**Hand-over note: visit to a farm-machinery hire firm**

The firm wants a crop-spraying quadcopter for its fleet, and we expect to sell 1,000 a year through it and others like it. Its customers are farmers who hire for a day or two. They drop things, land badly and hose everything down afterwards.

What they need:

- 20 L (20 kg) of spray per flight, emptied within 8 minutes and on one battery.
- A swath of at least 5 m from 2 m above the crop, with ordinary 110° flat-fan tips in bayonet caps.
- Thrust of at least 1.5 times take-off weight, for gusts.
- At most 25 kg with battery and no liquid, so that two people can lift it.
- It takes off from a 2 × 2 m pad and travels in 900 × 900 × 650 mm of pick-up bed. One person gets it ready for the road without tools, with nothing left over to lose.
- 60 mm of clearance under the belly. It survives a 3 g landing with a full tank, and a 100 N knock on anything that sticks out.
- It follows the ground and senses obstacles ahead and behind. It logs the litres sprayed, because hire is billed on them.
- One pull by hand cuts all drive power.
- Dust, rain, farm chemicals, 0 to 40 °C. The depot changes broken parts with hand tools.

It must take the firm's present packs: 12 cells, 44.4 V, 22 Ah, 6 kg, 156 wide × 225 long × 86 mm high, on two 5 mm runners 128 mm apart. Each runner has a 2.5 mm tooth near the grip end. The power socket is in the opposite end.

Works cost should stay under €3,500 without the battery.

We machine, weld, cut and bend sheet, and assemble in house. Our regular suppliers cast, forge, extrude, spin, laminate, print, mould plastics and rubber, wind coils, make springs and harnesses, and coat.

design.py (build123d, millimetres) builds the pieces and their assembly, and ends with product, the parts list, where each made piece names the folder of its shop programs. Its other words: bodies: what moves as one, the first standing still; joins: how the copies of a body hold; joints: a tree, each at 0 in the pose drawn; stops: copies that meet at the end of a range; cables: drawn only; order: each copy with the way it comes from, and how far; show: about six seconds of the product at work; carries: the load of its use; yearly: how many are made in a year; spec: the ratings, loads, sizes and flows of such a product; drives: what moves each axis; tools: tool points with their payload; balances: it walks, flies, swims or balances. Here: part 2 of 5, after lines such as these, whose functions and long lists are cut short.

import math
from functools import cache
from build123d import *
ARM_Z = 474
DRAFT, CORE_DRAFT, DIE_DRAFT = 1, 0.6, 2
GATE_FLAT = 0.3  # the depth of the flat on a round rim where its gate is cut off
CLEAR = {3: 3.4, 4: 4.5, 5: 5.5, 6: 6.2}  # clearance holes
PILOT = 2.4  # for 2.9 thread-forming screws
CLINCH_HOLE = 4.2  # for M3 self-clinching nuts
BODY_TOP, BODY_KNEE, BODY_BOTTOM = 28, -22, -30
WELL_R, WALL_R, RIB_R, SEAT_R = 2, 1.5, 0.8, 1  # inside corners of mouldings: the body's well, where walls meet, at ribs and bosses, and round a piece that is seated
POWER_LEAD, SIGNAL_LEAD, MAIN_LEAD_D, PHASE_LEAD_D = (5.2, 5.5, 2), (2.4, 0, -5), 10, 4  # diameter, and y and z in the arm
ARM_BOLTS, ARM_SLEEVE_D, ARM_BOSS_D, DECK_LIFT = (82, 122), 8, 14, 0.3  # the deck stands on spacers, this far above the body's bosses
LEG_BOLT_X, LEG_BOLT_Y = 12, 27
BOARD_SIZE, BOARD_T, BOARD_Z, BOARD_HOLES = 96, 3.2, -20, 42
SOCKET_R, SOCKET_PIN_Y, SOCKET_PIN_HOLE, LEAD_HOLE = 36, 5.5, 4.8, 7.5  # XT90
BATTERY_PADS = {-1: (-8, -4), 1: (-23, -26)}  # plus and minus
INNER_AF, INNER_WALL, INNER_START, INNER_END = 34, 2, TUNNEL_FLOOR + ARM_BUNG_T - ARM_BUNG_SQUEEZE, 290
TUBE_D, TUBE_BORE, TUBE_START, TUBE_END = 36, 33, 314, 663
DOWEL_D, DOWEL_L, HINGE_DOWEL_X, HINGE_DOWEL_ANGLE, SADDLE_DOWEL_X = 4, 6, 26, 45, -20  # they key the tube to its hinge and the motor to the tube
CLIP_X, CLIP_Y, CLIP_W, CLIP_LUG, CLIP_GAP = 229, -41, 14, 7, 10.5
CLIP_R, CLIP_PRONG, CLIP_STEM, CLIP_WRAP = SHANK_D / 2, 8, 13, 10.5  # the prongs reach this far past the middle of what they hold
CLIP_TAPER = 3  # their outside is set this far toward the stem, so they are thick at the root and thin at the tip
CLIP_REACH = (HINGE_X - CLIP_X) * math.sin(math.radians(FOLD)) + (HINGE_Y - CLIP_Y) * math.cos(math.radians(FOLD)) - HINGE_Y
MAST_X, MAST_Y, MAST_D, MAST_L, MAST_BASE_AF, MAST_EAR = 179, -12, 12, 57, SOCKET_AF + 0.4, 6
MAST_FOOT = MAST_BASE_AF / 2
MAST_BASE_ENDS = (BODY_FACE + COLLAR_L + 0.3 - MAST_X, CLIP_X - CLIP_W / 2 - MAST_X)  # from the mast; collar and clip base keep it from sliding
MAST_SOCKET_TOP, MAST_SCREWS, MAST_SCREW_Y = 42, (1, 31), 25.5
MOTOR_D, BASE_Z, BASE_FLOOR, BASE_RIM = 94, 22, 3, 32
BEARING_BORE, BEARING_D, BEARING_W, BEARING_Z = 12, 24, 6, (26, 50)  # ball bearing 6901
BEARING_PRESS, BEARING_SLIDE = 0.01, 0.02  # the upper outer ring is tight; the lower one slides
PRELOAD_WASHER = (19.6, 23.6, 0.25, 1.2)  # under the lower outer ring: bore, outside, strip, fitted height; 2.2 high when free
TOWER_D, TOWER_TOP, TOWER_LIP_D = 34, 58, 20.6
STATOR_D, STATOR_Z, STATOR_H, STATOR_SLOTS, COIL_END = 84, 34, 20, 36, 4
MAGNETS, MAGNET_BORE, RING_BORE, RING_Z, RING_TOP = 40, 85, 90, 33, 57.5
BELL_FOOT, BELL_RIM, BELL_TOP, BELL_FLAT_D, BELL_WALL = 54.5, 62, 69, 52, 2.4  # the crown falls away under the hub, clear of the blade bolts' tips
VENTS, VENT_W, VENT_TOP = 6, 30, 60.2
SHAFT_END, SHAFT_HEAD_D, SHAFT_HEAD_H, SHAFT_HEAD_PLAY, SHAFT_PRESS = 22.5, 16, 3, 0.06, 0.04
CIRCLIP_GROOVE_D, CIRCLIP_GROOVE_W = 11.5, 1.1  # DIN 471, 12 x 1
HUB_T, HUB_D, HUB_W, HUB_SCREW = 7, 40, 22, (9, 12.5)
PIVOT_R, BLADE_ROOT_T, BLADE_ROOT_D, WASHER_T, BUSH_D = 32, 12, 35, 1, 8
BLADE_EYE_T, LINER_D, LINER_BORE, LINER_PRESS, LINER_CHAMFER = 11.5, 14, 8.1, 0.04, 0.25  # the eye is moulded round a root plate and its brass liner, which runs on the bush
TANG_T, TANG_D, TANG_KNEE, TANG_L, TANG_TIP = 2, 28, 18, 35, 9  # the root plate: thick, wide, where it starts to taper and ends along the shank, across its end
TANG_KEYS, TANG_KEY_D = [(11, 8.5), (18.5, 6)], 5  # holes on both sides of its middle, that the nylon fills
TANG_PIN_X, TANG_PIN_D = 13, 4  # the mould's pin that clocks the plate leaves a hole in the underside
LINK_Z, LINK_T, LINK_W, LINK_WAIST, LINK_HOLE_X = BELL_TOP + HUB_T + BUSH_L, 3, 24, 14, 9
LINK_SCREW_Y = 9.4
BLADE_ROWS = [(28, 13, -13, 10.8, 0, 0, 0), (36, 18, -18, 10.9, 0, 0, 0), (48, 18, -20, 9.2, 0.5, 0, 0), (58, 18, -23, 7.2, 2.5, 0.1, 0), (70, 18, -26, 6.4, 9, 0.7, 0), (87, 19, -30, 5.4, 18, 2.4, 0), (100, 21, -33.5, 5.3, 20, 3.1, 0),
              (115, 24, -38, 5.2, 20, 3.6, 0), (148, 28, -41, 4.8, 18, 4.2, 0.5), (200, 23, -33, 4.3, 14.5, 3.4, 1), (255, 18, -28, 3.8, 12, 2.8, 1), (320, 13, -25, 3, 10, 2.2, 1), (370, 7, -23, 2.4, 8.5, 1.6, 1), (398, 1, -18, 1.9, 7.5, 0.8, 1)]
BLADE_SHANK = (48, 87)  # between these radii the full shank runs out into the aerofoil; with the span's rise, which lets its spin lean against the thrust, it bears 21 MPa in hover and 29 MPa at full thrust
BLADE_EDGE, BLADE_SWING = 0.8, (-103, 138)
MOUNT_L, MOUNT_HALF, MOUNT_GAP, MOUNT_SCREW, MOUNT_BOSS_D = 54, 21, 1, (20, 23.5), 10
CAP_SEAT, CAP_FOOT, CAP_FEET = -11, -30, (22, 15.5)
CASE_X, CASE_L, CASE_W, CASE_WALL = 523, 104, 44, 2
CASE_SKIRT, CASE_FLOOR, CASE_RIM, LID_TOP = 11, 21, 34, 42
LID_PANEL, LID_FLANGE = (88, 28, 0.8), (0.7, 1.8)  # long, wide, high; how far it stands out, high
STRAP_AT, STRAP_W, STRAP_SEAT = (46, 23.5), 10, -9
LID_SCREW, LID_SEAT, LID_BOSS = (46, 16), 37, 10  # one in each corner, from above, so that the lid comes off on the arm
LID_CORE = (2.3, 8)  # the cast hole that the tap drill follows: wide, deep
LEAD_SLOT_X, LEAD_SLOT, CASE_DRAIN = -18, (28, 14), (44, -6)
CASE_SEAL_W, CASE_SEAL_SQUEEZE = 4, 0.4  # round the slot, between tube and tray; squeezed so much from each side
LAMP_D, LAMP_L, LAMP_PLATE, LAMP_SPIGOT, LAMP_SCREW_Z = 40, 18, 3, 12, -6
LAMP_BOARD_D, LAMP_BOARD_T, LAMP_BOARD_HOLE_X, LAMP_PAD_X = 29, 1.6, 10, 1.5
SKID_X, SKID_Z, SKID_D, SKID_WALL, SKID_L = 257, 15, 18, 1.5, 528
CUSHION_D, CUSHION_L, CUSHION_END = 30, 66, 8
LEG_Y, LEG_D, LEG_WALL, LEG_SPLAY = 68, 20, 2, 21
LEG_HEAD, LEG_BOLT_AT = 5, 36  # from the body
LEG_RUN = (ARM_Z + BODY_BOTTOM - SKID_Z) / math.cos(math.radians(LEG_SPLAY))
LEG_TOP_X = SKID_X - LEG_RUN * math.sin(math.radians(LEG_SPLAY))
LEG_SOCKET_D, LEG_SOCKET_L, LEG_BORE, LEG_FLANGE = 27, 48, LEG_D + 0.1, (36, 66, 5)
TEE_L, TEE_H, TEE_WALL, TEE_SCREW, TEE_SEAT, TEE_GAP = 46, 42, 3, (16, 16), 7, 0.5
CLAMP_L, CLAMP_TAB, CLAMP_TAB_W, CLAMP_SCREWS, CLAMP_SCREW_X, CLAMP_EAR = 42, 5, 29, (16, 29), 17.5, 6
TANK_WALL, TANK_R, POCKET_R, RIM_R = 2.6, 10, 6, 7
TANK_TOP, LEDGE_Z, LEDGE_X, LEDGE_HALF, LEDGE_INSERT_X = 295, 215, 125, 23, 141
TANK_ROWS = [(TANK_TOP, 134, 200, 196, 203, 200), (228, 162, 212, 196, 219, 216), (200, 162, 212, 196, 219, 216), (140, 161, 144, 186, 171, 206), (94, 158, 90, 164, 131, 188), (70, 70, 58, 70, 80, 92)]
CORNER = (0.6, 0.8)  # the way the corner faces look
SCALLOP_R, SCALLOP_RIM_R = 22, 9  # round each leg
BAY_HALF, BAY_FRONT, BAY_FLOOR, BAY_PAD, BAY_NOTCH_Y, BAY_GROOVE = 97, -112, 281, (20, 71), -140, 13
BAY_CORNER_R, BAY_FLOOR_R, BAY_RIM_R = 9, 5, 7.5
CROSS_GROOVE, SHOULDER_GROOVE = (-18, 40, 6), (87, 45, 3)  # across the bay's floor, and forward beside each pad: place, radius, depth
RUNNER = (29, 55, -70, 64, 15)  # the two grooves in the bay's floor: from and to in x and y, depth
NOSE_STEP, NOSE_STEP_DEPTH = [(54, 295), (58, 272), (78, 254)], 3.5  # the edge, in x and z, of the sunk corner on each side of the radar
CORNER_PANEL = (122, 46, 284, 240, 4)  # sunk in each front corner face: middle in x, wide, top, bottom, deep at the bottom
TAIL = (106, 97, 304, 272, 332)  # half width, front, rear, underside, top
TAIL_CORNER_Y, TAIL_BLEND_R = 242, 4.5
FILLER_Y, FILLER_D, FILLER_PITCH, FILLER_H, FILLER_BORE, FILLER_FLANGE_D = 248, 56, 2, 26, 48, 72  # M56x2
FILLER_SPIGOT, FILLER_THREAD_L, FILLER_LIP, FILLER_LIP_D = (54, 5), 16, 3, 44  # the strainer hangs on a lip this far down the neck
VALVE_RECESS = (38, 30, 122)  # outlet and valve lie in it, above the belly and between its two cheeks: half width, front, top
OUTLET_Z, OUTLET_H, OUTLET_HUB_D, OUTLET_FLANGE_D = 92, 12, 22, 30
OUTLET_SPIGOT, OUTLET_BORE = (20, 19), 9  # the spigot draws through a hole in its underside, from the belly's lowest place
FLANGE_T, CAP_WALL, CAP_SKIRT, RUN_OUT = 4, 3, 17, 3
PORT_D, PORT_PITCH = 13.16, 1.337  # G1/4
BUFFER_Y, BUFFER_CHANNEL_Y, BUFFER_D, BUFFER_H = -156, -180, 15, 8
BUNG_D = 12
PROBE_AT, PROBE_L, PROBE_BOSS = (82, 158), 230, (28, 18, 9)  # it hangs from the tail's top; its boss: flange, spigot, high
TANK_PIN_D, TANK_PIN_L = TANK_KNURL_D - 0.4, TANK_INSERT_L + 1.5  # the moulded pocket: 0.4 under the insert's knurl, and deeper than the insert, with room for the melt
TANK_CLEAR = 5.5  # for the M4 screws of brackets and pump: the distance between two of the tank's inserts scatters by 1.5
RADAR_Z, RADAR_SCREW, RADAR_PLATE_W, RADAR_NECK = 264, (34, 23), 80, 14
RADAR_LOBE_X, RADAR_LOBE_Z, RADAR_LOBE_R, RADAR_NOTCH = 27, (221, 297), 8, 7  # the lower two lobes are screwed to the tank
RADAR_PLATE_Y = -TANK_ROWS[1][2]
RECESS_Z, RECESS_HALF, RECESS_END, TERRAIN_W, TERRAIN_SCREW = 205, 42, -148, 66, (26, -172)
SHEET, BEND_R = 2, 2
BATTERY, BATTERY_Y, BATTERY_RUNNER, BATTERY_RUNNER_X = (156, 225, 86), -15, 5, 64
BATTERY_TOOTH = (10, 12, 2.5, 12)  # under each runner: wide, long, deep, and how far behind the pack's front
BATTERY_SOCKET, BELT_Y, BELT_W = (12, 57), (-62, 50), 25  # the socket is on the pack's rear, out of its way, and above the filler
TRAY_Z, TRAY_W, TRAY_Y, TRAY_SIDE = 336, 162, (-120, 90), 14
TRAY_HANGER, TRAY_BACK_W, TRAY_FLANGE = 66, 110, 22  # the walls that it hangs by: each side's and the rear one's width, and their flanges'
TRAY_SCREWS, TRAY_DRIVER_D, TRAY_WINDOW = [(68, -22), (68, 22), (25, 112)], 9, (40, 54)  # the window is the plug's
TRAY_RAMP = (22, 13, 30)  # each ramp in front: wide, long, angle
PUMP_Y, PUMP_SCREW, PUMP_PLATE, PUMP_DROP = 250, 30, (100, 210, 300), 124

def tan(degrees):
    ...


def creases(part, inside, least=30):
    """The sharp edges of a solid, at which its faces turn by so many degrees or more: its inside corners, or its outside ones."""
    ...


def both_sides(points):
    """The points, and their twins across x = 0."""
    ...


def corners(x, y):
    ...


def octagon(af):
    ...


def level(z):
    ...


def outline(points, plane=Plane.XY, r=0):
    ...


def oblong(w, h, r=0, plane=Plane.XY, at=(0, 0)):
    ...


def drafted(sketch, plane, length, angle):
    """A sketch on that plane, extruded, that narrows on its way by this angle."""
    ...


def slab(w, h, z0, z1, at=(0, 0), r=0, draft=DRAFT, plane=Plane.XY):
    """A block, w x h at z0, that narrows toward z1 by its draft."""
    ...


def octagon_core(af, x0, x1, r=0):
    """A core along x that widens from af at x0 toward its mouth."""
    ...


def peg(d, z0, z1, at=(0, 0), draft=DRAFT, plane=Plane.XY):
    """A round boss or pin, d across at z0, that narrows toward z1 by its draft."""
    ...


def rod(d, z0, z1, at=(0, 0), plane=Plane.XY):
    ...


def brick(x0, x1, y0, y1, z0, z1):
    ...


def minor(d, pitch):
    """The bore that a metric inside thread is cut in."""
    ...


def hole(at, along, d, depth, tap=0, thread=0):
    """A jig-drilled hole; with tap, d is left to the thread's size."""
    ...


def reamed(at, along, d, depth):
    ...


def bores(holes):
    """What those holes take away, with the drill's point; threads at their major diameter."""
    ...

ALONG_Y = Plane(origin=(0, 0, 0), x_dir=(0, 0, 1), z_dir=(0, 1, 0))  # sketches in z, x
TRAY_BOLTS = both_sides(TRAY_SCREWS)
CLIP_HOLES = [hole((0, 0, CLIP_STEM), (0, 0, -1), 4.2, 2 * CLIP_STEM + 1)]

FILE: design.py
@cache
def make_stowage_clip(drilled=True):
    """A fork of 74 Shore D that snaps over the folded arm and holds it with 75 to 120 N; its pivot is the z axis."""
    mouth, ear = -CLIP_REACH - CLIP_WRAP, CLIP_LUG + 0.05
    lip = math.sqrt(CLIP_R**2 - CLIP_WRAP**2)
    with BuildPart() as clip:
        with BuildSketch(Plane.YZ):
            with Locations((CLIP_TAPER - CLIP_REACH, 0)):
                Circle(CLIP_R + CLIP_PRONG)
            add(outline([(6, -CLIP_STEM), (6, CLIP_STEM), (-CLIP_REACH + 30, CLIP_STEM), (-CLIP_REACH + 12, CLIP_R), (-CLIP_REACH + 12, -CLIP_R), (-CLIP_REACH + 30, -CLIP_STEM)]))
            with Locations((-CLIP_REACH, 0)):
                Circle(CLIP_R, mode=Mode.SUBTRACT)
            add([oblong(40, 60, at=(mouth - 20, 0)), oblong(20, 2 * ear, at=(10 - CLIP_GAP, 0))], mode=Mode.SUBTRACT)
            for s in (-1, 1):
                add(outline([(mouth + 0.5, s * (lip + 0.4)), (mouth, s * lip), (mouth - 8, s * (lip + 4.5)), (mouth - 6, s * (lip + CLIP_PRONG + 0.5)), (mouth + 2, s * (lip + CLIP_PRONG - 0.5))]))
        extrude(amount=CLIP_W / 2, both=True)
        for z in (-7.5, 0, 7.5):
            add([slab(24, 4.5, s * CLIP_W / 2, s * 1.5, (-CLIP_GAP - 16, z), 1.5, plane=Plane.YZ) for s in (-1, 1)], mode=Mode.SUBTRACT)
        if drilled:
            add(bores(CLIP_HOLES), mode=Mode.SUBTRACT)
    return clip.part


MAST_BASE_HOLES = [hole((x, MAST_SCREW_Y, MAST_EAR), (0, 0, -1), CLEAR[3], 2 * MAST_EAR + 1) for x in MAST_SCREWS]


def mast_socket(past=1):
    """Its floor follows the clamp's wall, and the mast stands on the top flat."""
    with BuildPart() as room:
        add(peg(MAST_D - 0.2, INNER_AF / 4, MAST_SOCKET_TOP + past, (0, MAST_Y), -CORE_DRAFT))
        extrude(outline(octagon(MAST_BASE_AF), Plane.YZ), MAST_D, both=True, mode=Mode.SUBTRACT)
    return room.part


@cache
def make_mast_base(drilled=True):
    """A slit clamp round the inner arm. The mast doesn't fold"""
    with BuildPart() as base:
        with BuildSketch(Plane.YZ) as section:
            add([outline(octagon(MAST_BASE_AF)), oblong(14, 2 * MAST_EAR, at=(MAST_SCREW_Y - 2.5, 0))])
            fillet([v for v in section.vertices() if abs(v.X - MAST_FOOT) < 0.01 and abs(v.Y) < MAST_EAR + 0.01], WALL_R)
            add([outline(octagon(INNER_AF)), oblong(30, 2, at=(MAST_SCREW_Y, 0))], mode=Mode.SUBTRACT)
        for end in MAST_BASE_ENDS:
            add(drafted(section.sketch, Plane.YZ, end, CORE_DRAFT))
        add(rod(MAST_D + 5, INNER_AF / 4, MAST_SOCKET_TOP, (0, MAST_Y)))
        add([mast_socket(), *(octagon_core(INNER_AF, 0, end) for end in MAST_BASE_ENDS)], mode=Mode.SUBTRACT)
        add([peg(2 * WALL_R, 0, end, at, -CORE_DRAFT, Plane.YZ) for at in octagon(INNER_AF - 2 * WALL_R + 0.8) for end in MAST_BASE_ENDS], mode=Mode.SUBTRACT)  # round reliefs for the arm's corners
        if drilled:
            add(bores(MAST_BASE_HOLES), mode=Mode.SUBTRACT)
    return base.part


def tube(d, wall, length, holes=()):
    with BuildPart() as stock:
        add(rod(d, 0, length))
        add([rod(d - 2 * wall, 0, length), *bores(holes)], mode=Mode.SUBTRACT)
    return stock.part


@cache
def make_mast():
    return tube(MAST_D, 1, MAST_L)


# ---- Motor pods: the z axis is the motor's, z = 0 the arm's axis, +x outward
BASE_SCREWS = [*corners(*MOUNT_SCREW), (0, -MOUNT_SCREW[1]), (0, MOUNT_SCREW[1])]
BASE_BOSS_TOP = STATOR_Z - COIL_END - 0.5
BASE_HOLES = [hole((*at, BASE_Z), (0, 0, 1), 0, BASE_BOSS_TOP - BASE_Z + 3, 4, BASE_BOSS_TOP - BASE_Z + 1.5) for at in BASE_SCREWS]


def lead_notch():
    """The phase leads' way through the rim."""
    return slab(12, 15, BASE_Z + BASE_FLOOR + 1.5, BASE_RIM, (2.5 - MOTOR_D / 2, 0), draft=-3)


@cache
def make_motor_base(machined=True):
    """Not machined: the die casting, with stock in the bearing bore and on the stator's seat."""
    r, floor, lip = MOTOR_D / 2 - 0.5, BASE_Z + BASE_FLOOR, BEARING_Z[1] + BEARING_W
    tight, free = (BEARING_D - BEARING_PRESS) / 2, (BEARING_D + BEARING_SLIDE) / 2
    if machined:
        tower = [(TOWER_D / 2, STATOR_Z), (TOWER_D / 2, TOWER_TOP - 0.5), (TOWER_D / 2 - 0.5, TOWER_TOP), (TOWER_LIP_D / 2, TOWER_TOP), (TOWER_LIP_D / 2, lip),
                 (tight, lip), (tight, BEARING_Z[1] - 1), (free, BEARING_Z[1] - 2), (free, BASE_Z + 0.5), (free + 0.5, BASE_Z)]
    else:
        tower = [(TOWER_D / 2 + 0.8, STATOR_Z), (TOWER_D / 2 + 0.3, TOWER_TOP), (TOWER_LIP_D / 2, TOWER_TOP), (TOWER_LIP_D / 2, lip), (BEARING_D / 2 - 1.2, lip), (BEARING_D / 2 - 0.3, BASE_Z)]
    dish = [(r - 6, BASE_Z), (r - 0.15, BASE_Z + 5), (r, BASE_RIM), (r - 2.4, BASE_RIM), (r - 2.8, BASE_Z + 6.5), (r - 6.8, floor), (TOWER_D / 2 + 2.6, floor), (TOWER_D / 2 + 1.7, STATOR_Z)]
    with BuildPart() as base:
        revolve(outline(dish + tower, Plane.XZ), Axis.Z)
        add([peg(9, floor - 1, BASE_BOSS_TOP, at, DIE_DRAFT) for at in BASE_SCREWS])
        add([lead_notch(), slab(2, 16, BASE_RIM, BASE_Z, (r + 1 - GATE_FLAT, 0), draft=-DRAFT)], mode=Mode.SUBTRACT)
        if machined:
            add(bores(BASE_HOLES), mode=Mode.SUBTRACT)
    return base.part


HUB_SCREWS = corners(*HUB_SCREW)
BELL_BOSS, BELL_STOCK = BELL_TOP - 7, 0.4
BELL_HOLES = [hole((*at, BELL_TOP), (0, 0, -1), 0, 10, 4, 8.5) for at in HUB_SCREWS]


@cache
def make_bell(machined=True):
    """Not machined: the die casting, with stock in the bore, on the spigot for the magnet ring, on the top and on the nose."""
    r, spigot, stock = MOTOR_D / 2, RING_BORE / 2 - 0.02, 0 if machined else BELL_STOCK
    nose, top = BEARING_Z[1] + BEARING_W, BELL_TOP + stock
    bore = [(BEARING_BORE / 2, nose), (BEARING_BORE / 2, top - 0.4), (BEARING_BORE / 2 + 0.4, top)] if machined else [(BEARING_BORE / 2 - 0.3, nose - stock), (BEARING_BORE / 2 - 0.7, BELL_TOP - 1.1), (BEARING_BORE / 2 + 0.4 + stock, top)]
    outside = [(BELL_FLAT_D / 2 - 2.9 * stock, top), (r - 0.8, BELL_RIM), (r, BELL_RIM - 1), (r - 0.15, RING_TOP), (spigot + stock, RING_TOP), (spigot + stock * 0.7, BELL_FOOT)]
    inside = [(spigot - 2, BELL_FOOT), (spigot - 2.3, VENT_TOP + 0.4), (BELL_FLAT_D / 2 - 0.5, BELL_TOP - BELL_WALL), (10, BELL_TOP - BELL_WALL), (9.5, nose + 1), (7.9, nose + 0.6), (7.9, nose - stock)]
    with BuildPart() as bell:
        revolve(outline(bore + outside + inside, Plane.XZ), Axis.Z)
        add([peg(9, BELL_TOP - 1, BELL_BOSS, at, DIE_DRAFT) for at in HUB_SCREWS])
        with PolarLocations(r - 2, VENTS):
            add(slab(14, VENT_W, BELL_FOOT, VENT_TOP, draft=3), mode=Mode.SUBTRACT)
        if machined:
            add(bores(BELL_HOLES), mode=Mode.SUBTRACT)
    return bell.part


SHAFT_SEAT_D, SHAFT_PRESS_D = BEARING_BORE + 0.005, BEARING_BORE + SHAFT_PRESS  # the seat is j5
GROOVE_Z = BEARING_Z[0] - CIRCLIP_GROOVE_W


@cache
def make_rotor_shaft():
    r, press, head, top = SHAFT_SEAT_D / 2, SHAFT_PRESS_D / 2, (SHAFT_HEAD_D - SHAFT_HEAD_PLAY) / 2, BELL_TOP + SHAFT_HEAD_H
    nose = BEARING_Z[1] + BEARING_W
    with BuildPart() as shaft:
        revolve(outline([(0, SHAFT_END), (r - 0.6, SHAFT_END), (r, SHAFT_END + 0.6), (r, GROOVE_Z), (CIRCLIP_GROOVE_D / 2, GROOVE_Z), (CIRCLIP_GROOVE_D / 2, BEARING_Z[0]), (r, BEARING_Z[0]),
                         (r, nose), (press, nose + 0.5), (press, BELL_TOP), (head, BELL_TOP), (head, top), (0, top)], Plane.XZ), Axis.Z)
    return shaft.part


SPACER_D, SPACER_BORE, SPACER_L = 15.8, BEARING_BORE + 0.5, BEARING_Z[1] - BEARING_Z[0] - BEARING_W  # between the inner rings


@cache
def make_bearing_spacer():
    return tube(SPACER_D, (SPACER_D - SPACER_BORE) / 2, SPACER_L)


def hub_outline():
    with BuildSketch() as plan:
        SlotCenterToCenter(2 * PIVOT_R, HUB_W)
        Circle(HUB_D / 2)
        fillet([v for v in plan.vertices() if abs(v.X) < HUB_D / 2 and abs(v.Y) > 1], 6)
    return plan.sketch


@cache
def make_hub():
    with BuildPart() as hub:
        extrude(hub_outline(), HUB_T)
        add([rod(SHAFT_HEAD_D, 0, HUB_T), *(rod(CLEAR[4], 0, HUB_T, at) for at in HUB_SCREWS), *(rod(6, 0, HUB_T, (x, 0)) for x in (-PIVOT_R, PIVOT_R))], mode=Mode.SUBTRACT)
    return hub.part


LINK_SCREWS = corners(PIVOT_R, LINK_SCREW_Y)
LINK_HOLES = [hole((*at, LINK_T), (0, 0, -1), 0, LINK_T + 2, 2.5, LINK_T + 1) for at in LINK_SCREWS]


@cache
def make_link_plate(drilled=True):
    with BuildPart() as link:
        with BuildSketch() as plan:
            Rectangle(2 * PIVOT_R, LINK_WAIST)
            with Locations((-PIVOT_R, 0), (PIVOT_R, 0)):
                Circle(LINK_W / 2)
            fillet([v for v in plan.vertices() if abs(abs(v.Y) - LINK_WAIST / 2) < 0.01], 10)
            with Locations((-PIVOT_R, 0), (PIVOT_R, 0)):
                Circle(CLEAR[6] / 2, mode=Mode.SUBTRACT)
            with Locations((-LINK_HOLE_X, 0), (LINK_HOLE_X, 0)):
                Circle(2, mode=Mode.SUBTRACT)
        extrude(amount=LINK_T)
        if drilled:
            add(bores(LINK_HOLES), mode=Mode.SUBTRACT)
    return link.part


def camber_line(row, u):
    """The point of a blade's section that lies midway between its faces, at this share of the chord from the leading edge."""
    r, lead, trail, _, pitch, camber, rise = row
    y = lead + (trail - lead) * u
    return Vector(r - PIVOT_R, y, rise + y * tan(pitch) + 4 * camber * u * (1 - u))


def aerofoil(row):
    """A cambered section with a blunt trailing edge; toward the root it fills out into the shank."""
    full = min(max((BLADE_SHANK[1] - row[0]) / (BLADE_SHANK[1] - BLADE_SHANK[0]), 0), 1)

    def skin(u, side):
        wing = math.sqrt(u) * (2.6 * (row[3] - BLADE_EDGE * 0.6) * (1 - u) + BLADE_EDGE)
        shank = BLADE_EDGE * u + (row[3] - BLADE_EDGE / 2) * math.sqrt(1 - abs(2 * u - 1) ** 3)
        return camber_line(row, u) + Vector(0, 0, side / 2 * (wing + full * (shank - wing)))
    steps = (1, 0.93, 0.8, 0.6, 0.4, 0.22, 0.09, 0.02)
    points = [*(skin(u, 1) for u in steps), skin(0, 1), *(skin(u, -1) for u in reversed(steps))]
    tail = camber_line(row, 1 + BLADE_EDGE / 4 / (row[1] - row[2]))
    return Face(Wire([Edge.make_spline(points, parameters=list(range(len(points)))), Edge.make_line(points[-1], tail), Edge.make_line(tail, points[0])]))


TANG_HOLES = [reamed((0, 0, TANG_T / 2), (0, 0, -1), LINER_D, TANG_T + 2)]


@cache
def make_root_plate(drilled=True):
    """It lies in the middle of the blade's root, and takes the blade's pull from its keys to the liner."""
    with BuildPart() as plate:
        with BuildSketch():
            add(outline([(0, -TANG_D / 2), (TANG_KNEE, -TANG_D / 2), (TANG_L, -TANG_TIP / 2), (TANG_L, TANG_TIP / 2), (TANG_KNEE, TANG_D / 2), (0, TANG_D / 2)]))
            Circle(TANG_D / 2)
            fillet([v for v in vertices() if v.X > 1], 6)
            Circle((LINER_D if drilled else LINER_D - 1) / 2, mode=Mode.SUBTRACT)
            with Locations(*((x, s * y) for x, y in TANG_KEYS for s in (-1, 1))):
                Circle(TANG_KEY_D / 2, mode=Mode.SUBTRACT)
            with Locations((TANG_PIN_X, 0)):
                Circle(TANG_PIN_D / 2, mode=Mode.SUBTRACT)
        extrude(amount=TANG_T / 2, both=True)
    return plate.part


@cache
def make_blade_liner():
    r, bore, end = (LINER_D + LINER_PRESS) / 2, LINER_BORE / 2, BLADE_ROOT_T / 2
    half = [(r, end - LINER_CHAMFER), (r - LINER_CHAMFER, end), (bore + LINER_CHAMFER, end), (bore, end - LINER_CHAMFER)]
    return lathed([*half, *((x, -z) for x, z in reversed(half))])


@cache
def make_blade_ccw(lined=True):
    """Along +x from its pivot; the leading edge is toward +y. Not lined: with the room for plate and liner filled, as the mould sees it."""
    with BuildPart() as blade:
        loft([aerofoil(row) for row in BLADE_ROWS])
        add([peg(BLADE_ROOT_D, 0, s * BLADE_EYE_T / 2, draft=3) for s in (-1, 1)])
        for s in (-1, 1):
            add(slab(2, 10, 0, s * BLADE_ROOT_T / 2, (GATE_FLAT - BLADE_ROOT_D / 2 - 1, 0), draft=-DRAFT), mode=Mode.SUBTRACT)
        add(rod(TANG_PIN_D, -BLADE_ROOT_T, TANG_T / 2, (TANG_PIN_X, 0)), mode=Mode.SUBTRACT)
        if lined:
            add([rod(LINER_D + LINER_PRESS, -BLADE_ROOT_T, BLADE_ROOT_T), make_root_plate()], mode=Mode.SUBTRACT)
    return blade.part


@cache
def make_blade_cw():
    with BuildPart() as blade:
        add(mirror(make_blade_ccw(), Plane.XZ, mode=Mode.PRIVATE))
    return blade.part


def tube_seat(extra=0):
    return rod(TUBE_D + 2 * extra, -100, 100, plane=Plane.YZ)


SADDLE_SEAT, SPIGOT_TOP = BASE_Z - 9, BEARING_Z[0] - PRELOAD_WASHER[3]
SADDLE_HOLES = [*(hole((*at, BASE_Z), (0, 0, -1), CLEAR[4], BASE_Z) for at in BASE_SCREWS), reamed((SADDLE_DOWEL_X, 0, BASE_Z), (0, 0, -1), DOWEL_D, DOWEL_L)]


@cache
def make_saddle(drilled=True):
    with BuildPart() as pockets:
        add([slab(MOUNT_L - 6, 9, BASE_Z, 5, (0, y), 2, 3) for y in (-14.5, 14.5)])
        add([tube_seat(2.4), peg(BEARING_D + 3, BASE_Z, 0, draft=-3), *(peg(MOUNT_BOSS_D - 1.5, BASE_Z, 0, at, -3) for at in BASE_SCREWS)], mode=Mode.SUBTRACT)
    with BuildPart() as saddle:
        add(slab(MOUNT_L, 2 * MOUNT_HALF + 1.6, BASE_Z, MOUNT_GAP, r=3, draft=DIE_DRAFT))
        add([peg(MOUNT_BOSS_D + 0.6, BASE_Z, MOUNT_GAP if at[0] else SADDLE_SEAT, at, DIE_DRAFT) for at in BASE_SCREWS])
        add(peg(BEARING_D - 0.05, BASE_Z, SPIGOT_TOP, draft=DIE_DRAFT))  # centres the motor and carries the bearings' wave washer
        add([tube_seat(), peg(PRELOAD_WASHER[0] + 0.4, SPIGOT_TOP, BASE_Z - 2, draft=3), pockets.part], mode=Mode.SUBTRACT)
        add([peg(CLEAR[4] - 0.5, MOUNT_GAP, BASE_Z, at) for at in corners(*MOUNT_SCREW)], mode=Mode.SUBTRACT)
        add([peg(7.4, SADDLE_SEAT, 0, at, -DIE_DRAFT) for at in BASE_SCREWS if not at[0]], mode=Mode.SUBTRACT)
        if drilled:
            add(bores(SADDLE_HOLES), mode=Mode.SUBTRACT)
    return saddle.part


CLAMP_CAP_HOLES = [*(hole((*at, -MOUNT_GAP), (0, 0, -1), CLEAR[4], -CAP_SEAT) for at in corners(*MOUNT_SCREW)), *(hole((*at, CAP_FOOT), (0, 0, 1), 0, 8.5, 3, 7) for at in corners(*CAP_FEET))]


@cache
def make_clamp_cap(drilled=True):
    with BuildPart() as cap:
        add(tube_seat(MOUNT_HALF - TUBE_D / 2))
        add(slab(MOUNT_L, 60, -MOUNT_GAP, CAP_FOOT), mode=Mode.INTERSECT)
        add([peg(MOUNT_BOSS_D, -MOUNT_GAP, CAP_SEAT, at, DIE_DRAFT) for at in corners(*MOUNT_SCREW)])
        for y in (-CAP_FEET[1], CAP_FEET[1]):
            add([peg(9.4, -MOUNT_GAP, CAP_FOOT, (x, y), DIE_DRAFT) for x in (-CAP_FEET[0], 0, CAP_FEET[0])] + [slab(2 * CAP_FEET[0], 3.6, -10, CAP_FOOT + 3, (0, y), draft=DIE_DRAFT)])
        add(tube_seat(), mode=Mode.SUBTRACT)
        if drilled:
            add(bores(CLAMP_CAP_HOLES), mode=Mode.SUBTRACT)
    return cap.part


CASE_HOLES = [
    *(hole((*at, MOUNT_GAP), (0, 0, 1), 0, 9, 3, 7.5) for at in corners(*STRAP_AT)),
    *(hole((*at, CASE_RIM), (0, 0, -1), 0, 8.5, 3, 7) for at in corners(*LID_SCREW)),
    hole((*CASE_DRAIN, CASE_FLOOR + CASE_WALL), (0, 0, -1), 3.2, CASE_WALL + 1),
]


@cache
def make_controller_case(drilled=True):
    """A tray that rides on the tube and cools the controller."""
    with BuildPart() as case:
        add([slab(CASE_L, CASE_W, CASE_FLOOR, z, r=4, draft=1.5) for z in (CASE_RIM, CASE_SKIRT)])
        add(slab(CASE_L - 2 * CASE_WALL - 0.4, CASE_W - 2 * CASE_WALL - 0.4, CASE_RIM, CASE_FLOOR + CASE_WALL, r=2.5, draft=DIE_DRAFT), mode=Mode.SUBTRACT)
        add(slab(CASE_L - 2 * CASE_WALL - 0.4, CASE_W - 2 * CASE_WALL - 0.4, CASE_SKIRT, CASE_FLOOR, r=2.5, draft=DIE_DRAFT), mode=Mode.SUBTRACT)
        add([peg(8.6, CASE_FLOOR, MOUNT_GAP, at, 1.5) for at in corners(*STRAP_AT)])
        add([slab(LID_BOSS, LID_BOSS, CASE_FLOOR + 1, CASE_RIM, at, 3, DIE_DRAFT) for at in corners(*LID_SCREW)])
        add([peg(LID_CORE[0], CASE_RIM, CASE_RIM - LID_CORE[1], at) for at in corners(*LID_SCREW)], mode=Mode.SUBTRACT)
        add([tube_seat(), slab(*LEAD_SLOT, CASE_FLOOR, CASE_RIM, (LEAD_SLOT_X, 0), 5, -3), slab(10, 3 * PHASE_LEAD_D + 1.5, CASE_RIM - 8, CASE_RIM, (CASE_L / 2, 0), draft=-3)], mode=Mode.SUBTRACT)
        if drilled:
            add(bores(CASE_HOLES), mode=Mode.SUBTRACT)
    return case.part


@cache
def make_case_seal():
    """A frame round the leads' slot: flat under the tray, hollow on the tube."""
    top = CASE_FLOOR + CASE_SEAL_SQUEEZE
    with BuildPart() as seal:
        add(slab(*(size + 2 * CASE_SEAL_W for size in LEAD_SLOT), top, CASE_SKIRT, r=5 + CASE_SEAL_W))
        add([tube_seat(-CASE_SEAL_SQUEEZE), slab(*LEAD_SLOT, top, CASE_SKIRT, r=5, draft=-DRAFT)], mode=Mode.SUBTRACT)
    return seal.part

@cache
def make_controller_lid():
    wall, knee, l, w, (out, high) = 1.8, LID_TOP - 4, CASE_L - 0.7, CASE_W - 0.7, LID_FLANGE
    with BuildPart() as room:
        loft([oblong(l - 2 * wall, w - 2 * wall, 2, level(CASE_RIM)), oblong(l - 2 * wall - 0.2, w - 2 * wall - 0.2, 2, level(knee - 0.6)), oblong(l - 8, w - 8.6, 2, level(LID_TOP - wall))], ruled=True)
        add([slab(LID_BOSS, LID_BOSS, LID_TOP, CASE_RIM, at, 3) for at in corners(*LID_SCREW)], mode=Mode.SUBTRACT)
    with BuildPart() as lid:
        loft([oblong(l, w, 3.6, level(CASE_RIM)), oblong(l - 0.2, w - 0.2, 3.5, level(knee)), oblong(l - 6, w - 7, 3, level(LID_TOP))], ruled=True)
        add([slab(l + 2 * out, w + 2 * out, CASE_RIM, CASE_RIM + high, r=3.6 + out), slab(*LID_PANEL[:2], LID_TOP, LID_TOP + LID_PANEL[2], r=3, draft=30)])
        add(room.part, mode=Mode.SUBTRACT)
        for at in corners(*LID_SCREW):
            add([peg(6.4, LID_SEAT, LID_TOP + 1, at, -DRAFT * 2), peg(CLEAR[3], LID_SEAT, CASE_RIM, at, -CORE_DRAFT)], mode=Mode.SUBTRACT)
    return lid.part


@cache
def make_case_strap():
    ears = [(0, -STRAP_AT[1]), (0, STRAP_AT[1])]
    with BuildPart() as strap:
        add(tube_seat(2.5))
        add(slab(STRAP_W, 60, -MOUNT_GAP, -30), mode=Mode.INTERSECT)
        add([peg(8.6, -MOUNT_GAP, STRAP_SEAT, at) for at in ears] + [slab(7, 2 * STRAP_AT[1], -MOUNT_GAP, STRAP_SEAT)])
        add([tube_seat(), *(peg(CLEAR[3], -MOUNT_GAP, STRAP_SEAT, at, -CORE_DRAFT) for at in ears)], mode=Mode.SUBTRACT)
    return strap.part


LAMP_HOLDER_HOLES = [hole((0, s * TUBE_BORE / 2, LAMP_SCREW_Z), (0, -s, 0), PILOT, 9.5) for s in (-1, 1)]
LAMP_BOARD_HOLES = [(-LAMP_BOARD_HOLE_X, 0), (LAMP_BOARD_HOLE_X, 0)]


@cache
def make_lamp_holder(drilled=True):
    """A plug for the tube's end, which is z = 0."""
    r, lip = TUBE_BORE / 2 - 0.05, LAMP_D / 2 - 2.05
    with BuildPart() as holder:
        revolve(outline([(4, 0), (r - 3, 0), (r - 2.8, -LAMP_SPIGOT), (r - 0.15, -LAMP_SPIGOT), (r, 0), (LAMP_D / 2 - 0.5, 0), (LAMP_D / 2 - 0.55, LAMP_PLATE), (lip, LAMP_PLATE),
                         (lip - 0.07, LAMP_PLATE + 4), (lip - 1.8, LAMP_PLATE + 4), (lip - 1.9, LAMP_PLATE), (4.05, LAMP_PLATE)], Plane.XZ), Axis.Z)
        add([peg(5, 0, -3, at) for at in LAMP_BOARD_HOLES] + [slab(6.2, 7, 0, LAMP_SCREW_Z - 3.2, (0, s * (r - 5))) for s in (-1, 1)])
        add([rod(1.8, LAMP_PLATE, -3, at) for at in LAMP_BOARD_HOLES], mode=Mode.SUBTRACT)
        if drilled:
            add(bores(LAMP_HOLDER_HOLES), mode=Mode.SUBTRACT)
    return holder.part


@cache
def make_lamp_lens():
    r, wall = LAMP_D / 2, 2
    with BuildPart() as lens:
        revolve(outline([(0, LAMP_L), (0, LAMP_L - wall), (r - 4.2, LAMP_L - wall), (r - wall - 0.3, LAMP_L - 4), (r - wall, 0), (r - 0.3, 0), (r - 0.6, LAMP_L - 3), (r - 3.4, LAMP_L)], Plane.XZ), Axis.Z)
        fillet(creases(lens.part, inside=True), wall)
        with PolarLocations(r - 0.9, 12, 15):
            add(peg(2, 0, LAMP_L - 3.5, draft=1.5))  # flutes that spread the light
        add([peg(d, LAMP_L, LAMP_L + 0.6, draft=40).cut(peg(d - 5, LAMP_L, LAMP_L + 0.6, draft=-40)) for d in (12, 21, 30)])
    return lens.part


@cache
def make_lamp_board():
    with BuildPart() as board:
        add(rod(LAMP_BOARD_D, 0, LAMP_BOARD_T))
        add([rod(2.2, 0, LAMP_BOARD_T, at) for at in LAMP_BOARD_HOLES], mode=Mode.SUBTRACT)
    return board.part


@cache
def make_power_board():
    with BuildPart() as board:
        extrude(oblong(BOARD_SIZE, BOARD_SIZE), BOARD_T)
        add([rod(3.2, 0, BOARD_T, at) for at in corners(BOARD_HOLES, BOARD_HOLES)] + [rod(LEAD_HOLE, 0, BOARD_T, at) for at in BATTERY_PADS.values()], mode=Mode.SUBTRACT)
        add([rod(SOCKET_PIN_HOLE, 0, BOARD_T, at) for at in corners(SOCKET_R, SOCKET_PIN_Y) + corners(SOCKET_PIN_Y, SOCKET_R)], mode=Mode.SUBTRACT)
    return board.part


# ---- Landing gear: sockets and clamps have their leg on the z axis
SLANT = Plane(origin=(0, 0, 0), x_dir=(math.cos(math.radians(LEG_SPLAY)), 0, math.sin(math.radians(LEG_SPLAY))), z_dir=(-math.sin(math.radians(LEG_SPLAY)), 0, math.cos(math.radians(LEG_SPLAY))))  # a level face, as the leg sees it
FOOT_BOLT = ARM_BOLTS[1] / math.sqrt(2)  # in x and y: each arm's outer lower screw goes through a socket's flange
LEG_SOCKET_HOLES = [
    hole((0, 0, LEG_SOCKET_L), (0, 0, -1), LEG_BORE, LEG_SOCKET_L + 5),
    hole((LEG_SOCKET_D / 2, 0, LEG_BOLT_AT), (-1, 0, 0), 4.2, LEG_SOCKET_D + 1),
    *(hole(SLANT.from_local_coords((round(LEG_TOP_X) - LEG_TOP_X + x, y, 0)), SLANT.z_dir, CLEAR[4], LEG_FLANGE[2] + 1) for x, y in corners(LEG_BOLT_X, LEG_BOLT_Y)),
    *(hole(SLANT.from_local_coords((FOOT_BOLT - LEG_TOP_X, s * (FOOT_BOLT - LEG_Y), 0)), SLANT.z_dir, CLEAR[5], LEG_FLANGE[2] + 1) for s in (-1, 1)),
]


def leg_core(length):
    """The cored hole that the drill opens to the leg's size."""
    return peg(LEG_D - 0.5, length, -8, draft=CORE_DRAFT)


@cache
def make_leg_socket(drilled=True):
    w, l, t = LEG_FLANGE
    with BuildPart() as socket:
        add(slab(w, l, -10, 15, r=5))
        add(SLANT * brick(-50, 50, -50, 50, 0, t), mode=Mode.INTERSECT)
        add(peg(LEG_SOCKET_D + 1, -8, LEG_SOCKET_L, draft=CORE_DRAFT))
        loft([oblong(3.2, l - 6, plane=level(0)), oblong(2.4, LEG_SOCKET_D - 3, plane=level(LEG_BOLT_AT))], ruled=True)
        add([SLANT * brick(-50, 50, -50, 50, -30, 0), leg_core(LEG_SOCKET_L)], mode=Mode.SUBTRACT)
        if drilled:
            add(bores(LEG_SOCKET_HOLES), mode=Mode.SUBTRACT)
    return socket.part


LEG_L = int(LEG_RUN - SKID_D / 2 - LEG_HEAD)
LEG_HOLES = [hole((LEG_D / 2, 0, LEG_BOLT_AT - LEG_HEAD), (-1, 0, 0), 4.2, LEG_D + 1)]


@cache
def make_leg():
    return tube(LEG_D, LEG_WALL, LEG_L, LEG_HOLES)


SKID_HOLES = [hole((SKID_D / 2, 0, SKID_L / 2 + y), (-1, 0, 0), 4.2, SKID_D + 1) for y in (-LEG_Y, LEG_Y)]


@cache
def make_skid():
    return tube(SKID_D, SKID_WALL, SKID_L, SKID_HOLES)


@cache
def make_cushion():
    with BuildPart() as cushion:
        add(rod(CUSHION_D, 0, CUSHION_L))
        fillet(cushion.edges().group_by(Axis.Z)[-1], 4)
        add(rod(SKID_D - 0.6, 0, CUSHION_L - CUSHION_END), mode=Mode.SUBTRACT)
    return cushion.part


TEE_SCREWS, TEE_CROWN = [(-TEE_SCREW[0], TEE_SCREW[1]), TEE_SCREW], LEG_D / 2 + TEE_WALL + 0.5


def tee_outline(past=0, lean=DRAFT):
    return slab(TEE_L + 2 * past, TEE_H + 20 + 2 * past, TEE_GAP, 20, (0, TEE_H / 2 - 10), draft=lean)


def tee_seats():
    return [rod(SKID_D, -TEE_L, TEE_L, plane=Plane.YZ), rod(LEG_D, 0, TEE_H + 5, plane=ALONG_Y)]


@cache
def make_tee_half():
    """The skid lies along x and the leg along y; two halves clamp the leg, and a bolt goes through the skid."""
    with BuildPart() as tee:
        add([rod(SKID_D + 2 * TEE_WALL, -TEE_L, TEE_L, plane=Plane.YZ), rod(LEG_D + 2 * TEE_WALL, 0, TEE_H + 5, plane=ALONG_Y)])
        add([peg(10.5, TEE_GAP, TEE_SEAT, at) for at in TEE_SCREWS] + [slab(2 * TEE_SCREW[0], TEE_SCREW[1], TEE_GAP, 4, (0, TEE_SCREW[1] / 2 + 2))])
        add(peg(10.5, TEE_GAP, TEE_CROWN))
        add(tee_outline(), mode=Mode.INTERSECT)
        add(tee_seats(), mode=Mode.SUBTRACT)
        add(peg(CLEAR[4], TEE_GAP, TEE_CROWN, draft=-CORE_DRAFT), mode=Mode.SUBTRACT)
        add([peg(CLEAR[4], TEE_GAP, TEE_SEAT + 8, at, -CORE_DRAFT) for at in TEE_SCREWS] + [peg(8.6, TEE_SEAT, 20, at, -DRAFT) for at in TEE_SCREWS], mode=Mode.SUBTRACT)
    return tee.part


CLAMP_FOOT_X = SKID_X - (LEDGE_Z - CLAMP_TAB - SKID_Z) * tan(LEG_SPLAY)
CLAMP_REACH = CLAMP_FOOT_X - LEDGE_INSERT_X
TANK_CLAMP_HOLES = [
    hole((0, 0, CLAMP_L), (0, 0, -1), LEG_BORE, CLAMP_L + 5),
    hole(SLANT.from_local_coords((CLAMP_REACH, 0, 0)), SLANT.z_dir, CLEAR[4], CLAMP_TAB + 1),
    *(hole((-CLAMP_SCREW_X, CLAMP_EAR, z), (0, -1, 0), CLEAR[4], 2 * CLAMP_EAR + 1) for z in CLAMP_SCREWS),
]


@cache
def make_tank_clamp(drilled=True):
    """A slit sleeve with a level tab, toward +x, that the tank lies on."""
    with BuildPart() as clamp:
        add(slab(CLAMP_REACH + 6, CLAMP_TAB_W, -5, 35, (CLAMP_REACH / 2 + 3, 0), 5))
        add(SLANT * brick(-50, 60, -50, 50, 0, CLAMP_TAB), mode=Mode.INTERSECT)
        add([peg(LEG_SOCKET_D + 0.6, -8, CLAMP_L, draft=CORE_DRAFT), slab(16, 2 * CLAMP_EAR + 0.6, -12, CLAMP_SCREWS[1] + 7, (-CLAMP_SCREW_X + 2, 0), 2, CORE_DRAFT)])
        add([SLANT * brick(-50, 60, -50, 50, -30, 0), leg_core(CLAMP_L), slab(22, 2.8, CLAMP_L, -12, (-16, 0), draft=CORE_DRAFT)], mode=Mode.SUBTRACT)
        if drilled:
            add(bores(TANK_CLAMP_HOLES), mode=Mode.SUBTRACT)
    return clamp.part


# ---- Tank, in the product's coordinates
def rounded_solid(faces, r, grow):
    """What lies behind all these faces (point, outward way), its edges rounded to r, and grown by grow."""
    with BuildPart() as core:
        Box(1200, 1200, 1200)
        for point, way in faces:
            split(bisect_by=Plane(point, z_dir=way).offset(-r), keep=Keep.BOTTOM)
        offset(amount=r + grow, kind=Kind.ARC)
    return core.part


def box_faces(x0, x1, y0, y1, z0, z1):
    return [((x0, 0, 0), (-1, 0, 0)), ((x1, 0, 0), (1, 0, 0)), ((0, y0, 0), (0, -1, 0)), ((0, y1, 0), (0, 1, 0)), ((0, 0, z0), (0, 0, -1)), ((0, 0, z1), (0, 0, 1))]


def pocket(x0, x1, y0, y1, z0, z1, wall):
    return rounded_solid(box_faces(*sorted((x0, x1)), y0, y1, z0, z1), POCKET_R, wall)


def bay(wall):
    """The hollow in the tank's top: a channel for the buffer, two notches beside its pads, and a groove out to each leg."""
    side = [(BAY_PAD[0], BUFFER_CHANNEL_Y), (BAY_PAD[0], BAY_FRONT), (BAY_PAD[1], BAY_FRONT), (BAY_PAD[1], BAY_NOTCH_Y), (BAY_HALF, BAY_NOTCH_Y)]
    for y in (-LEG_Y, LEG_Y):
        side += [(BAY_HALF, y - BAY_GROOVE), (200, y - BAY_GROOVE), (200, y + BAY_GROOVE), (BAY_HALF, y + BAY_GROOVE)]
    with BuildSketch(level(BAY_FLOOR - wall)) as plan:
        add(outline(both_sides(side[:-1]), r=BAY_CORNER_R))
        if wall:
            offset(amount=wall)
    with BuildPart() as room:
        extrude(plan.sketch, 60, dir=(0, 0, 1))
        fillet(room.edges().group_by(Axis.Z)[0], BAY_FLOOR_R + wall)
    return room.part


TANK_BOTTOM, TAIL_UNDER, TAIL_TOP = TANK_ROWS[-1][0], TAIL[3], TAIL[4]
RADAR_BOLTS = both_sides([(RADAR_LOBE_X, RADAR_LOBE_Z[0])])
TANK_INSERTS = {  # by the way they look
    (0, 0, 1): [(0, BUFFER_Y, BAY_FLOOR)],
    (0, -1, 0): [(x, RADAR_PLATE_Y, z) for x, z in RADAR_BOLTS],
    (0, 0, -1): [
        *((x, y, LEDGE_Z) for x, y in corners(LEDGE_INSERT_X, LEG_Y)),
        *((x, y, RECESS_Z) for x, y in both_sides([TERRAIN_SCREW])),
        *((x, PUMP_Y + y, TAIL_UNDER) for x, y in corners(PUMP_SCREW, PUMP_SCREW)),
    ],
}


def nose_hollows(wall):
    """What is sunk in the right half of the tank's nose: the corner beside the radar, and a panel in the corner face that runs out at its top."""
    (top, _, front_top, _, corner_top, _), (belt, _, front_belt, _, corner_belt, _) = TANK_ROWS[:2]
    front = Vector(0, -1, (front_belt - front_top) / (top - belt)).normalized()
    edge = [((a[0], 0, a[1]), (b[1] - a[1], 0, a[0] - b[0])) for a, b in zip(NOSE_STEP, NOSE_STEP[1:])]
    corner = [(Vector(0, -front_top, top) - front * NOSE_STEP_DEPTH, -front), *edge, *box_faces(0, 140, -250, 0, 0, top + 30)]
    x, wide, high, low, deep = CORNER_PANEL
    out, along, lean = Vector(CORNER[0], -CORNER[1]), Vector(CORNER[1], CORNER[0]), (corner_belt - corner_top) / (top - belt)
    head = Vector(x, (CORNER[0] * x - corner_top - lean * (top - high)) / CORNER[1], high)
    panel = [(head, -out - Vector(0, 0, lean - deep / (high - low))), (head + out * 40, out), *((head + along * (s * wide / 2), along * s) for s in (-1, 1)), *box_faces(0, 0, 0, 0, low, top + 30)[-2:]]
    return [rounded_solid(faces, POCKET_R, wall) for faces in (corner, panel)]


@cache
def tank_skin(wall):
    """The tank as a solid; with wall, the room inside it."""
    ways = [(1, (1, 0)), (1, (-1, 0)), (2, (0, -1)), (3, (0, 1)), *((k, (s * CORNER[0], f * CORNER[1])) for k, f in ((4, -1), (5, 1)) for s in (-1, 1))]
    faces = [((0, 0, TANK_TOP), (0, 0, 1)), ((0, 0, TANK_BOTTOM), (0, 0, -1))]
    for upper, lower in zip(TANK_ROWS, TANK_ROWS[1:]):
        faces += [((x * upper[k], y * upper[k], upper[0]), (x, y, (lower[k] - upper[k]) / (upper[0] - lower[0]))) for k, (x, y) in ways]
    tail = box_faces(-TAIL[0], TAIL[0], *TAIL[1:]) + [((s * TAIL[0], TAIL_CORNER_Y, 0), (s, 1, 0)) for s in (-1, 1)]
    x0, x1, y0, y1, depth = RUNNER
    hollows = [
        *((rod(2 * (SCALLOP_R + wall), 0, LEG_RUN, plane=Plane((sx * SKID_X, sy * LEG_Y, SKID_Z), z_dir=(-sx * tan(LEG_SPLAY), 0, 1))), SCALLOP_RIM_R) for sx, sy in corners(1, 1)),
        (bay(wall), BAY_RIM_R),
        *((pocket(s * LEDGE_X, s * 200, y - LEDGE_HALF, y + LEDGE_HALF, 0, LEDGE_Z, wall), RIM_R) for s, y in corners(1, LEG_Y)),
        (pocket(-RECESS_HALF, RECESS_HALF, -300, RECESS_END, 0, RECESS_Z, wall), RIM_R),
        (pocket(-VALVE_RECESS[0], *VALVE_RECESS[:2], 300, 0, VALVE_RECESS[2], wall), RIM_R),
        *((pocket(s * x0, s * x1, y0, y1, BAY_FLOOR - depth, 400, wall), RIM_R) for s in (-1, 1)),
    ]
    with BuildPart() as skin:
        add(rounded_solid(faces, TANK_R, -wall))
        for hollow, rim in hollows:
            add(hollow, mode=Mode.SUBTRACT)
            fillet(skin.edges(Select.NEW), rim - wall)
        y, r, depth = CROSS_GROOVE
        add(rod(2 * (r + wall), -(x0 + x1) / 2, (x0 + x1) / 2, (y, BAY_FLOOR + r - depth), Plane.YZ), mode=Mode.SUBTRACT)
        x, r, depth = SHOULDER_GROOVE
        add([rod(2 * (r + wall), -250, BAY_FRONT + 10, (TANK_TOP + r - depth, s * x), ALONG_Y) for s in (-1, 1)], mode=Mode.SUBTRACT)
        add(rounded_solid(tail, TANK_R, -wall))
        fillet(skin.edges(Select.NEW), TAIL_BLEND_R + wall)
        add([sunk for side in nose_hollows(wall) for sunk in (side, side.mirror(Plane.YZ))], mode=Mode.SUBTRACT)
    return skin.part


TANK_HOLES = [
    hole((0, FILLER_Y, TAIL_TOP), (0, 0, -1), FILLER_SPIGOT[0], TANK_WALL + 2),
    hole((*PROBE_AT, TAIL_TOP), (0, 0, -1), PROBE_BOSS[1], TANK_WALL + 2),
    hole((0, VALVE_RECESS[1], OUTLET_Z), (0, -1, 0), OUTLET_SPIGOT[0], TANK_WALL + 2),
]


def insert_pins(wall=0):
    """The mould's pins, which leave blind pockets for the inserts."""
    with BuildPart() as pin:
        add(rod(TANK_PIN_D + 2 * wall, 0, -TANK_PIN_L - wall))
        if wall:
            fillet(pin.edges().group_by(Axis.Z)[0], 1.3 * wall)
            add(peg(TANK_PIN_D + 4 * wall + 2, 0, -wall - 1.2, draft=45))
    return [Plane(at, z_dir=out) * pin.part for out, places in TANK_INSERTS.items() for at in places]


@cache
def make_tank():
    with BuildPart() as tank:
        add(tank_skin(0))
        add(tank_skin(TANK_WALL).cut(*insert_pins(TANK_WALL)), mode=Mode.SUBTRACT)
        add([*insert_pins(), *bores(TANK_HOLES)], mode=Mode.SUBTRACT)
    return tank.part


def weld_flange(d, spigot, neck):
    """A flange that is hot-plate welded onto the tank at z = 0, located by its spigot; neck is the profile from its top round to the spigot's end."""
    r, deep = spigot[0] / 2, spigot[1]
    with BuildPart() as flange:
        revolve(outline([(r - deep * tan(DRAFT), -deep), (r, 0), (d / 2, 0), (d / 2 - 0.07, FLANGE_T), *neck], Plane.XZ), Axis.Z)
        add(slab(2, 12, 0, FLANGE_T, (d / 2 + 1 - GATE_FLAT, 0), draft=-DRAFT), mode=Mode.SUBTRACT)
    return flange.part


@cache
def make_filler_neck(machined=True):
    r, stock, bore, lip = FILLER_D / 2, 0 if machined else 0.2, FILLER_BORE / 2, FILLER_H - FILLER_LIP
    neck = [(r + 2 * stock, FLANGE_T), (r + stock, FILLER_H - 1.2 - stock), (r - 1.2, FILLER_H), (bore + 0.05, FILLER_H), (bore, lip),
            (FILLER_LIP_D / 2, lip), (FILLER_LIP_D / 2 + 0.04, lip - 2), (bore, lip - 2), (bore + 0.4, -FILLER_SPIGOT[1])]
    return weld_flange(FILLER_FLANGE_D, FILLER_SPIGOT, neck)


@cache
def make_filler_cap(threaded=True):
    """The inside of its crown is z = 0."""
    r, bore, rim = FILLER_D / 2, minor(FILLER_D, FILLER_PITCH) / 2, FILLER_D / 2 + CAP_WALL
    thread = [(r, -RUN_OUT)] if threaded else [(bore + 0.14, 1 - CAP_SKIRT)]
    with BuildPart() as cap:
        revolve(outline([(0, 0), (bore - 0.03, 0), (bore, -RUN_OUT), *thread, (r, -CAP_SKIRT), (rim, -CAP_SKIRT), (rim - 0.3, CAP_WALL - 1), (rim - 1.3, CAP_WALL), (0, CAP_WALL)], Plane.XZ), Axis.Z)
        fillet(cap.edges().filter_by_position(Axis.Z, 0, 0).filter_by(GeomType.CIRCLE), SEAT_R)
        with PolarLocations(rim, 16):
            add(slab(3, 3.6, -CAP_SKIRT, 0))
        with PolarLocations(FILLER_D / 2 - 11, 4):
            add(slab(12, 2, CAP_WALL, CAP_WALL + 3, draft=3))
        fillet([edge for edge in creases(cap.part, inside=True) if edge.center().Z != -RUN_OUT], RIB_R)
        add(rod(BUNG_D, 0, CAP_WALL), mode=Mode.SUBTRACT)  # for the breather
    return cap.part


OUTLET_INLET = OUTLET_SPIGOT[1] - CAP_WALL - OUTLET_BORE / 2 - 1  # behind the flange
OUTLET_FLANGE_HOLES = [
    {"at": [0, 0, OUTLET_H], "along": [0, 0, -1], "d": 11.8, "depth": OUTLET_H + 1.5, "tap": PORT_D, "pitch": PORT_PITCH, "tap_depth": OUTLET_H - 1},
    hole((-OUTLET_SPIGOT[0] / 2, 0, -OUTLET_INLET), (1, 0, 0), OUTLET_BORE, OUTLET_SPIGOT[0] / 2),
]


@cache
def make_outlet_flange(drilled=True):
    """A G1/4 port, on a closed spigot whose inlet looks toward -x. The gate's flat, opposite, clocks it for welding."""
    r, end = OUTLET_HUB_D / 2, CAP_WALL - OUTLET_SPIGOT[1]
    neck = [(r + 0.15, FLANGE_T), (r, OUTLET_H), (5.75, OUTLET_H), (5.3, end), (0, end), (0, -OUTLET_SPIGOT[1])]
    with BuildPart() as flange:
        add(weld_flange(OUTLET_FLANGE_D, OUTLET_SPIGOT, neck))
        if drilled:
            add(bores(OUTLET_FLANGE_HOLES), mode=Mode.SUBTRACT)
    return flange.part


def bent_strip(points, plane, half):
    """Sheet along these points, which lie on the inside of its bends; the metal is on their right."""
    ways = [(Vector(b) - Vector(a)).normalized() for a, b in zip(points, points[1:])]
    right = [Vector(w.Y, -w.X) * SHEET for w in ways]
    back = [tuple(Vector(p) + (a + b) / (1 + a.dot(b) / SHEET**2))[:2] for p, a, b in zip(points, right[:1] + right, right + right[-1:])]
    with BuildSketch(plane) as section:
        Polygon(*points, *reversed(back), align=None)
        for bends, r in ((points[1:-1], BEND_R), (back[1:-1], BEND_R + SHEET)):
            fillet([v for v in section.vertices() if any(math.dist((v.X, v.Y), p) < 0.01 for p in bends)], r)
    with BuildPart() as strip:
        extrude(section.sketch, half, both=True)
    return strip.part


BATTERY_FRONT, TRAY_STOP_Y = BATTERY_Y - BATTERY[1] / 2, BATTERY_Y + BATTERY[1] / 2 + 0.5
TOOTH_Y = BATTERY_FRONT + BATTERY_TOOTH[3] + BATTERY_TOOTH[1] / 2
RAMP_Y, TRAY_TOP = TRAY_Y[0] - 4, ARM_Z + BODY_BOTTOM - TRAY_Z
PLUG_WINDOW_AT = (BATTERY_SOCKET[0], SHEET + BATTERY_SOCKET[1])


def tray_floor_cuts():
    with BuildSketch() as cuts:
        with Locations(*both_sides(TRAY_SCREWS[:2])):
            Circle(TRAY_DRIVER_D / 2)  # under the side flanges' screws
        with Locations(*both_sides([(BATTERY_RUNNER_X, TOOTH_Y)])):
            RectangleRounded(BATTERY_TOOTH[0] + TRAY_W - BATTERY[0] + 1, BATTERY_TOOTH[1] + 1, 0.5)
        for s in (-1, 1):
            with Locations((s * 29, sum(TRAY_Y) / 2)), GridLocations(0, 21, 1, 9):
                SlotOverall(46, 10, rotation=s * 25)
    return cuts.sketch


@cache
def make_battery_tray():
    """The floor's underside is z = 0. It hangs from the body by three walls. The pack rides up two ramps and back to the rear wall, and its teeth drop into two windows."""
    half, under, back, (ramp_w, ramp_l, angle) = TRAY_W / 2, TRAY_TOP - SHEET, TRAY_STOP_Y + SHEET, TRAY_RAMP
    toe = (RAMP_Y - ramp_l * math.cos(math.radians(angle)), -ramp_l * math.sin(math.radians(angle)))
    with BuildPart() as tray:
        add(Pos(0, sum(TRAY_Y) / 2) * bent_strip([(-half, TRAY_SIDE), (-half, SHEET), (half, SHEET), (half, TRAY_SIDE)], Plane.XZ, (TRAY_Y[1] - TRAY_Y[0]) / 2))
        hanger = bent_strip([(half, TRAY_SIDE), (half, under), (half - TRAY_FLANGE, under)], Plane.XZ, TRAY_HANGER / 2)
        add([hanger, hanger.mirror(Plane.YZ)])
        add(bent_strip([(TRAY_Y[1], SHEET), (TRAY_STOP_Y, SHEET), (TRAY_STOP_Y, TRAY_SIDE)], Plane.YZ, TRAY_BACK_W / 2))
        add(bent_strip([(back + TRAY_FLANGE, under), (back, under), (back, TRAY_SIDE)], Plane.YZ, TRAY_BACK_W / 2))
        add([bent_strip([(TRAY_Y[0], 0), (RAMP_Y, 0), toe], Plane.YZ.offset(x), ramp_w / 2) for x in (-BATTERY_RUNNER_X, BATTERY_RUNNER_X)])
        extrude(tray_floor_cuts(), SHEET, mode=Mode.SUBTRACT)
        extrude(oblong(*TRAY_WINDOW, 6, Plane.XZ.offset(-back), PLUG_WINDOW_AT), SHEET, mode=Mode.SUBTRACT)
        add([rod(CLEAR[4], under, TRAY_TOP, at) for at in TRAY_BOLTS], mode=Mode.SUBTRACT)
    return tray.part


TERRAIN_START, TERRAIN_END = RADAR_PLATE_Y + BEND_R + 2, TERRAIN_SCREW[1] + 14
RADAR_BRACKET_NUTS = [(x, RADAR_Z + z) for x, z in corners(*RADAR_SCREW)]


def radar_plate(neck_end):
    """The upright part with its four lobes, in x and z; its neck runs down to neck_end."""
    half, (low, high), lobe, r = RADAR_PLATE_W / 2, RADAR_LOBE_Z, RADAR_LOBE_X, RADAR_LOBE_R
    foot, head, shoulder = low - r, high + r, half - lobe - r / 2
    side = [(RADAR_NECK / 2, foot), (RADAR_NECK / 2 + RADAR_NOTCH, foot + RADAR_NOTCH), (lobe - r - 1, foot + RADAR_NOTCH), (lobe - r / 2, foot), (lobe + r / 2, foot), (half, foot + shoulder),
            (half, head - shoulder), (lobe + r / 2, head), (lobe - r / 2, head), (lobe - r - 1, head - RADAR_NOTCH)]
    with BuildSketch() as plate:
        Polygon(*both_sides([(RADAR_NECK / 2, neck_end), *side]), align=None)
        fillet([v for v in plate.vertices() if abs(v.X) > lobe - r], r / 2)
        with Locations(*RADAR_BOLTS):
            Circle(TANK_CLEAR / 2, mode=Mode.SUBTRACT)
        with Locations(*RADAR_BRACKET_NUTS):
            Circle(CLINCH_HOLE / 2, mode=Mode.SUBTRACT)
    return plate.sketch


@cache
def make_radar_bracket():
    """In the product's coordinates: it stands on the tank's nose, and its foot goes under it."""
    with BuildPart() as bracket:
        add(bent_strip([(RADAR_PLATE_Y, RADAR_LOBE_Z[1] + RADAR_LOBE_R), (RADAR_PLATE_Y, RECESS_Z), (TERRAIN_END, RECESS_Z)], Plane.YZ, RADAR_PLATE_W / 2))
        extrude(Plane.XZ * radar_plate(RECESS_Z - SHEET), 300, dir=(0, -1, 0), mode=Mode.INTERSECT)
        add(brick(-TERRAIN_W / 2, TERRAIN_W / 2, TERRAIN_START, TERRAIN_END, RECESS_Z - SHEET, RECESS_Z))
        add([rod(TANK_CLEAR, RECESS_Z - SHEET, RECESS_Z, at) for at in both_sides([TERRAIN_SCREW])], mode=Mode.SUBTRACT)
    return bracket.part


PUMP_WALL_Y = PUMP_PLATE[2]
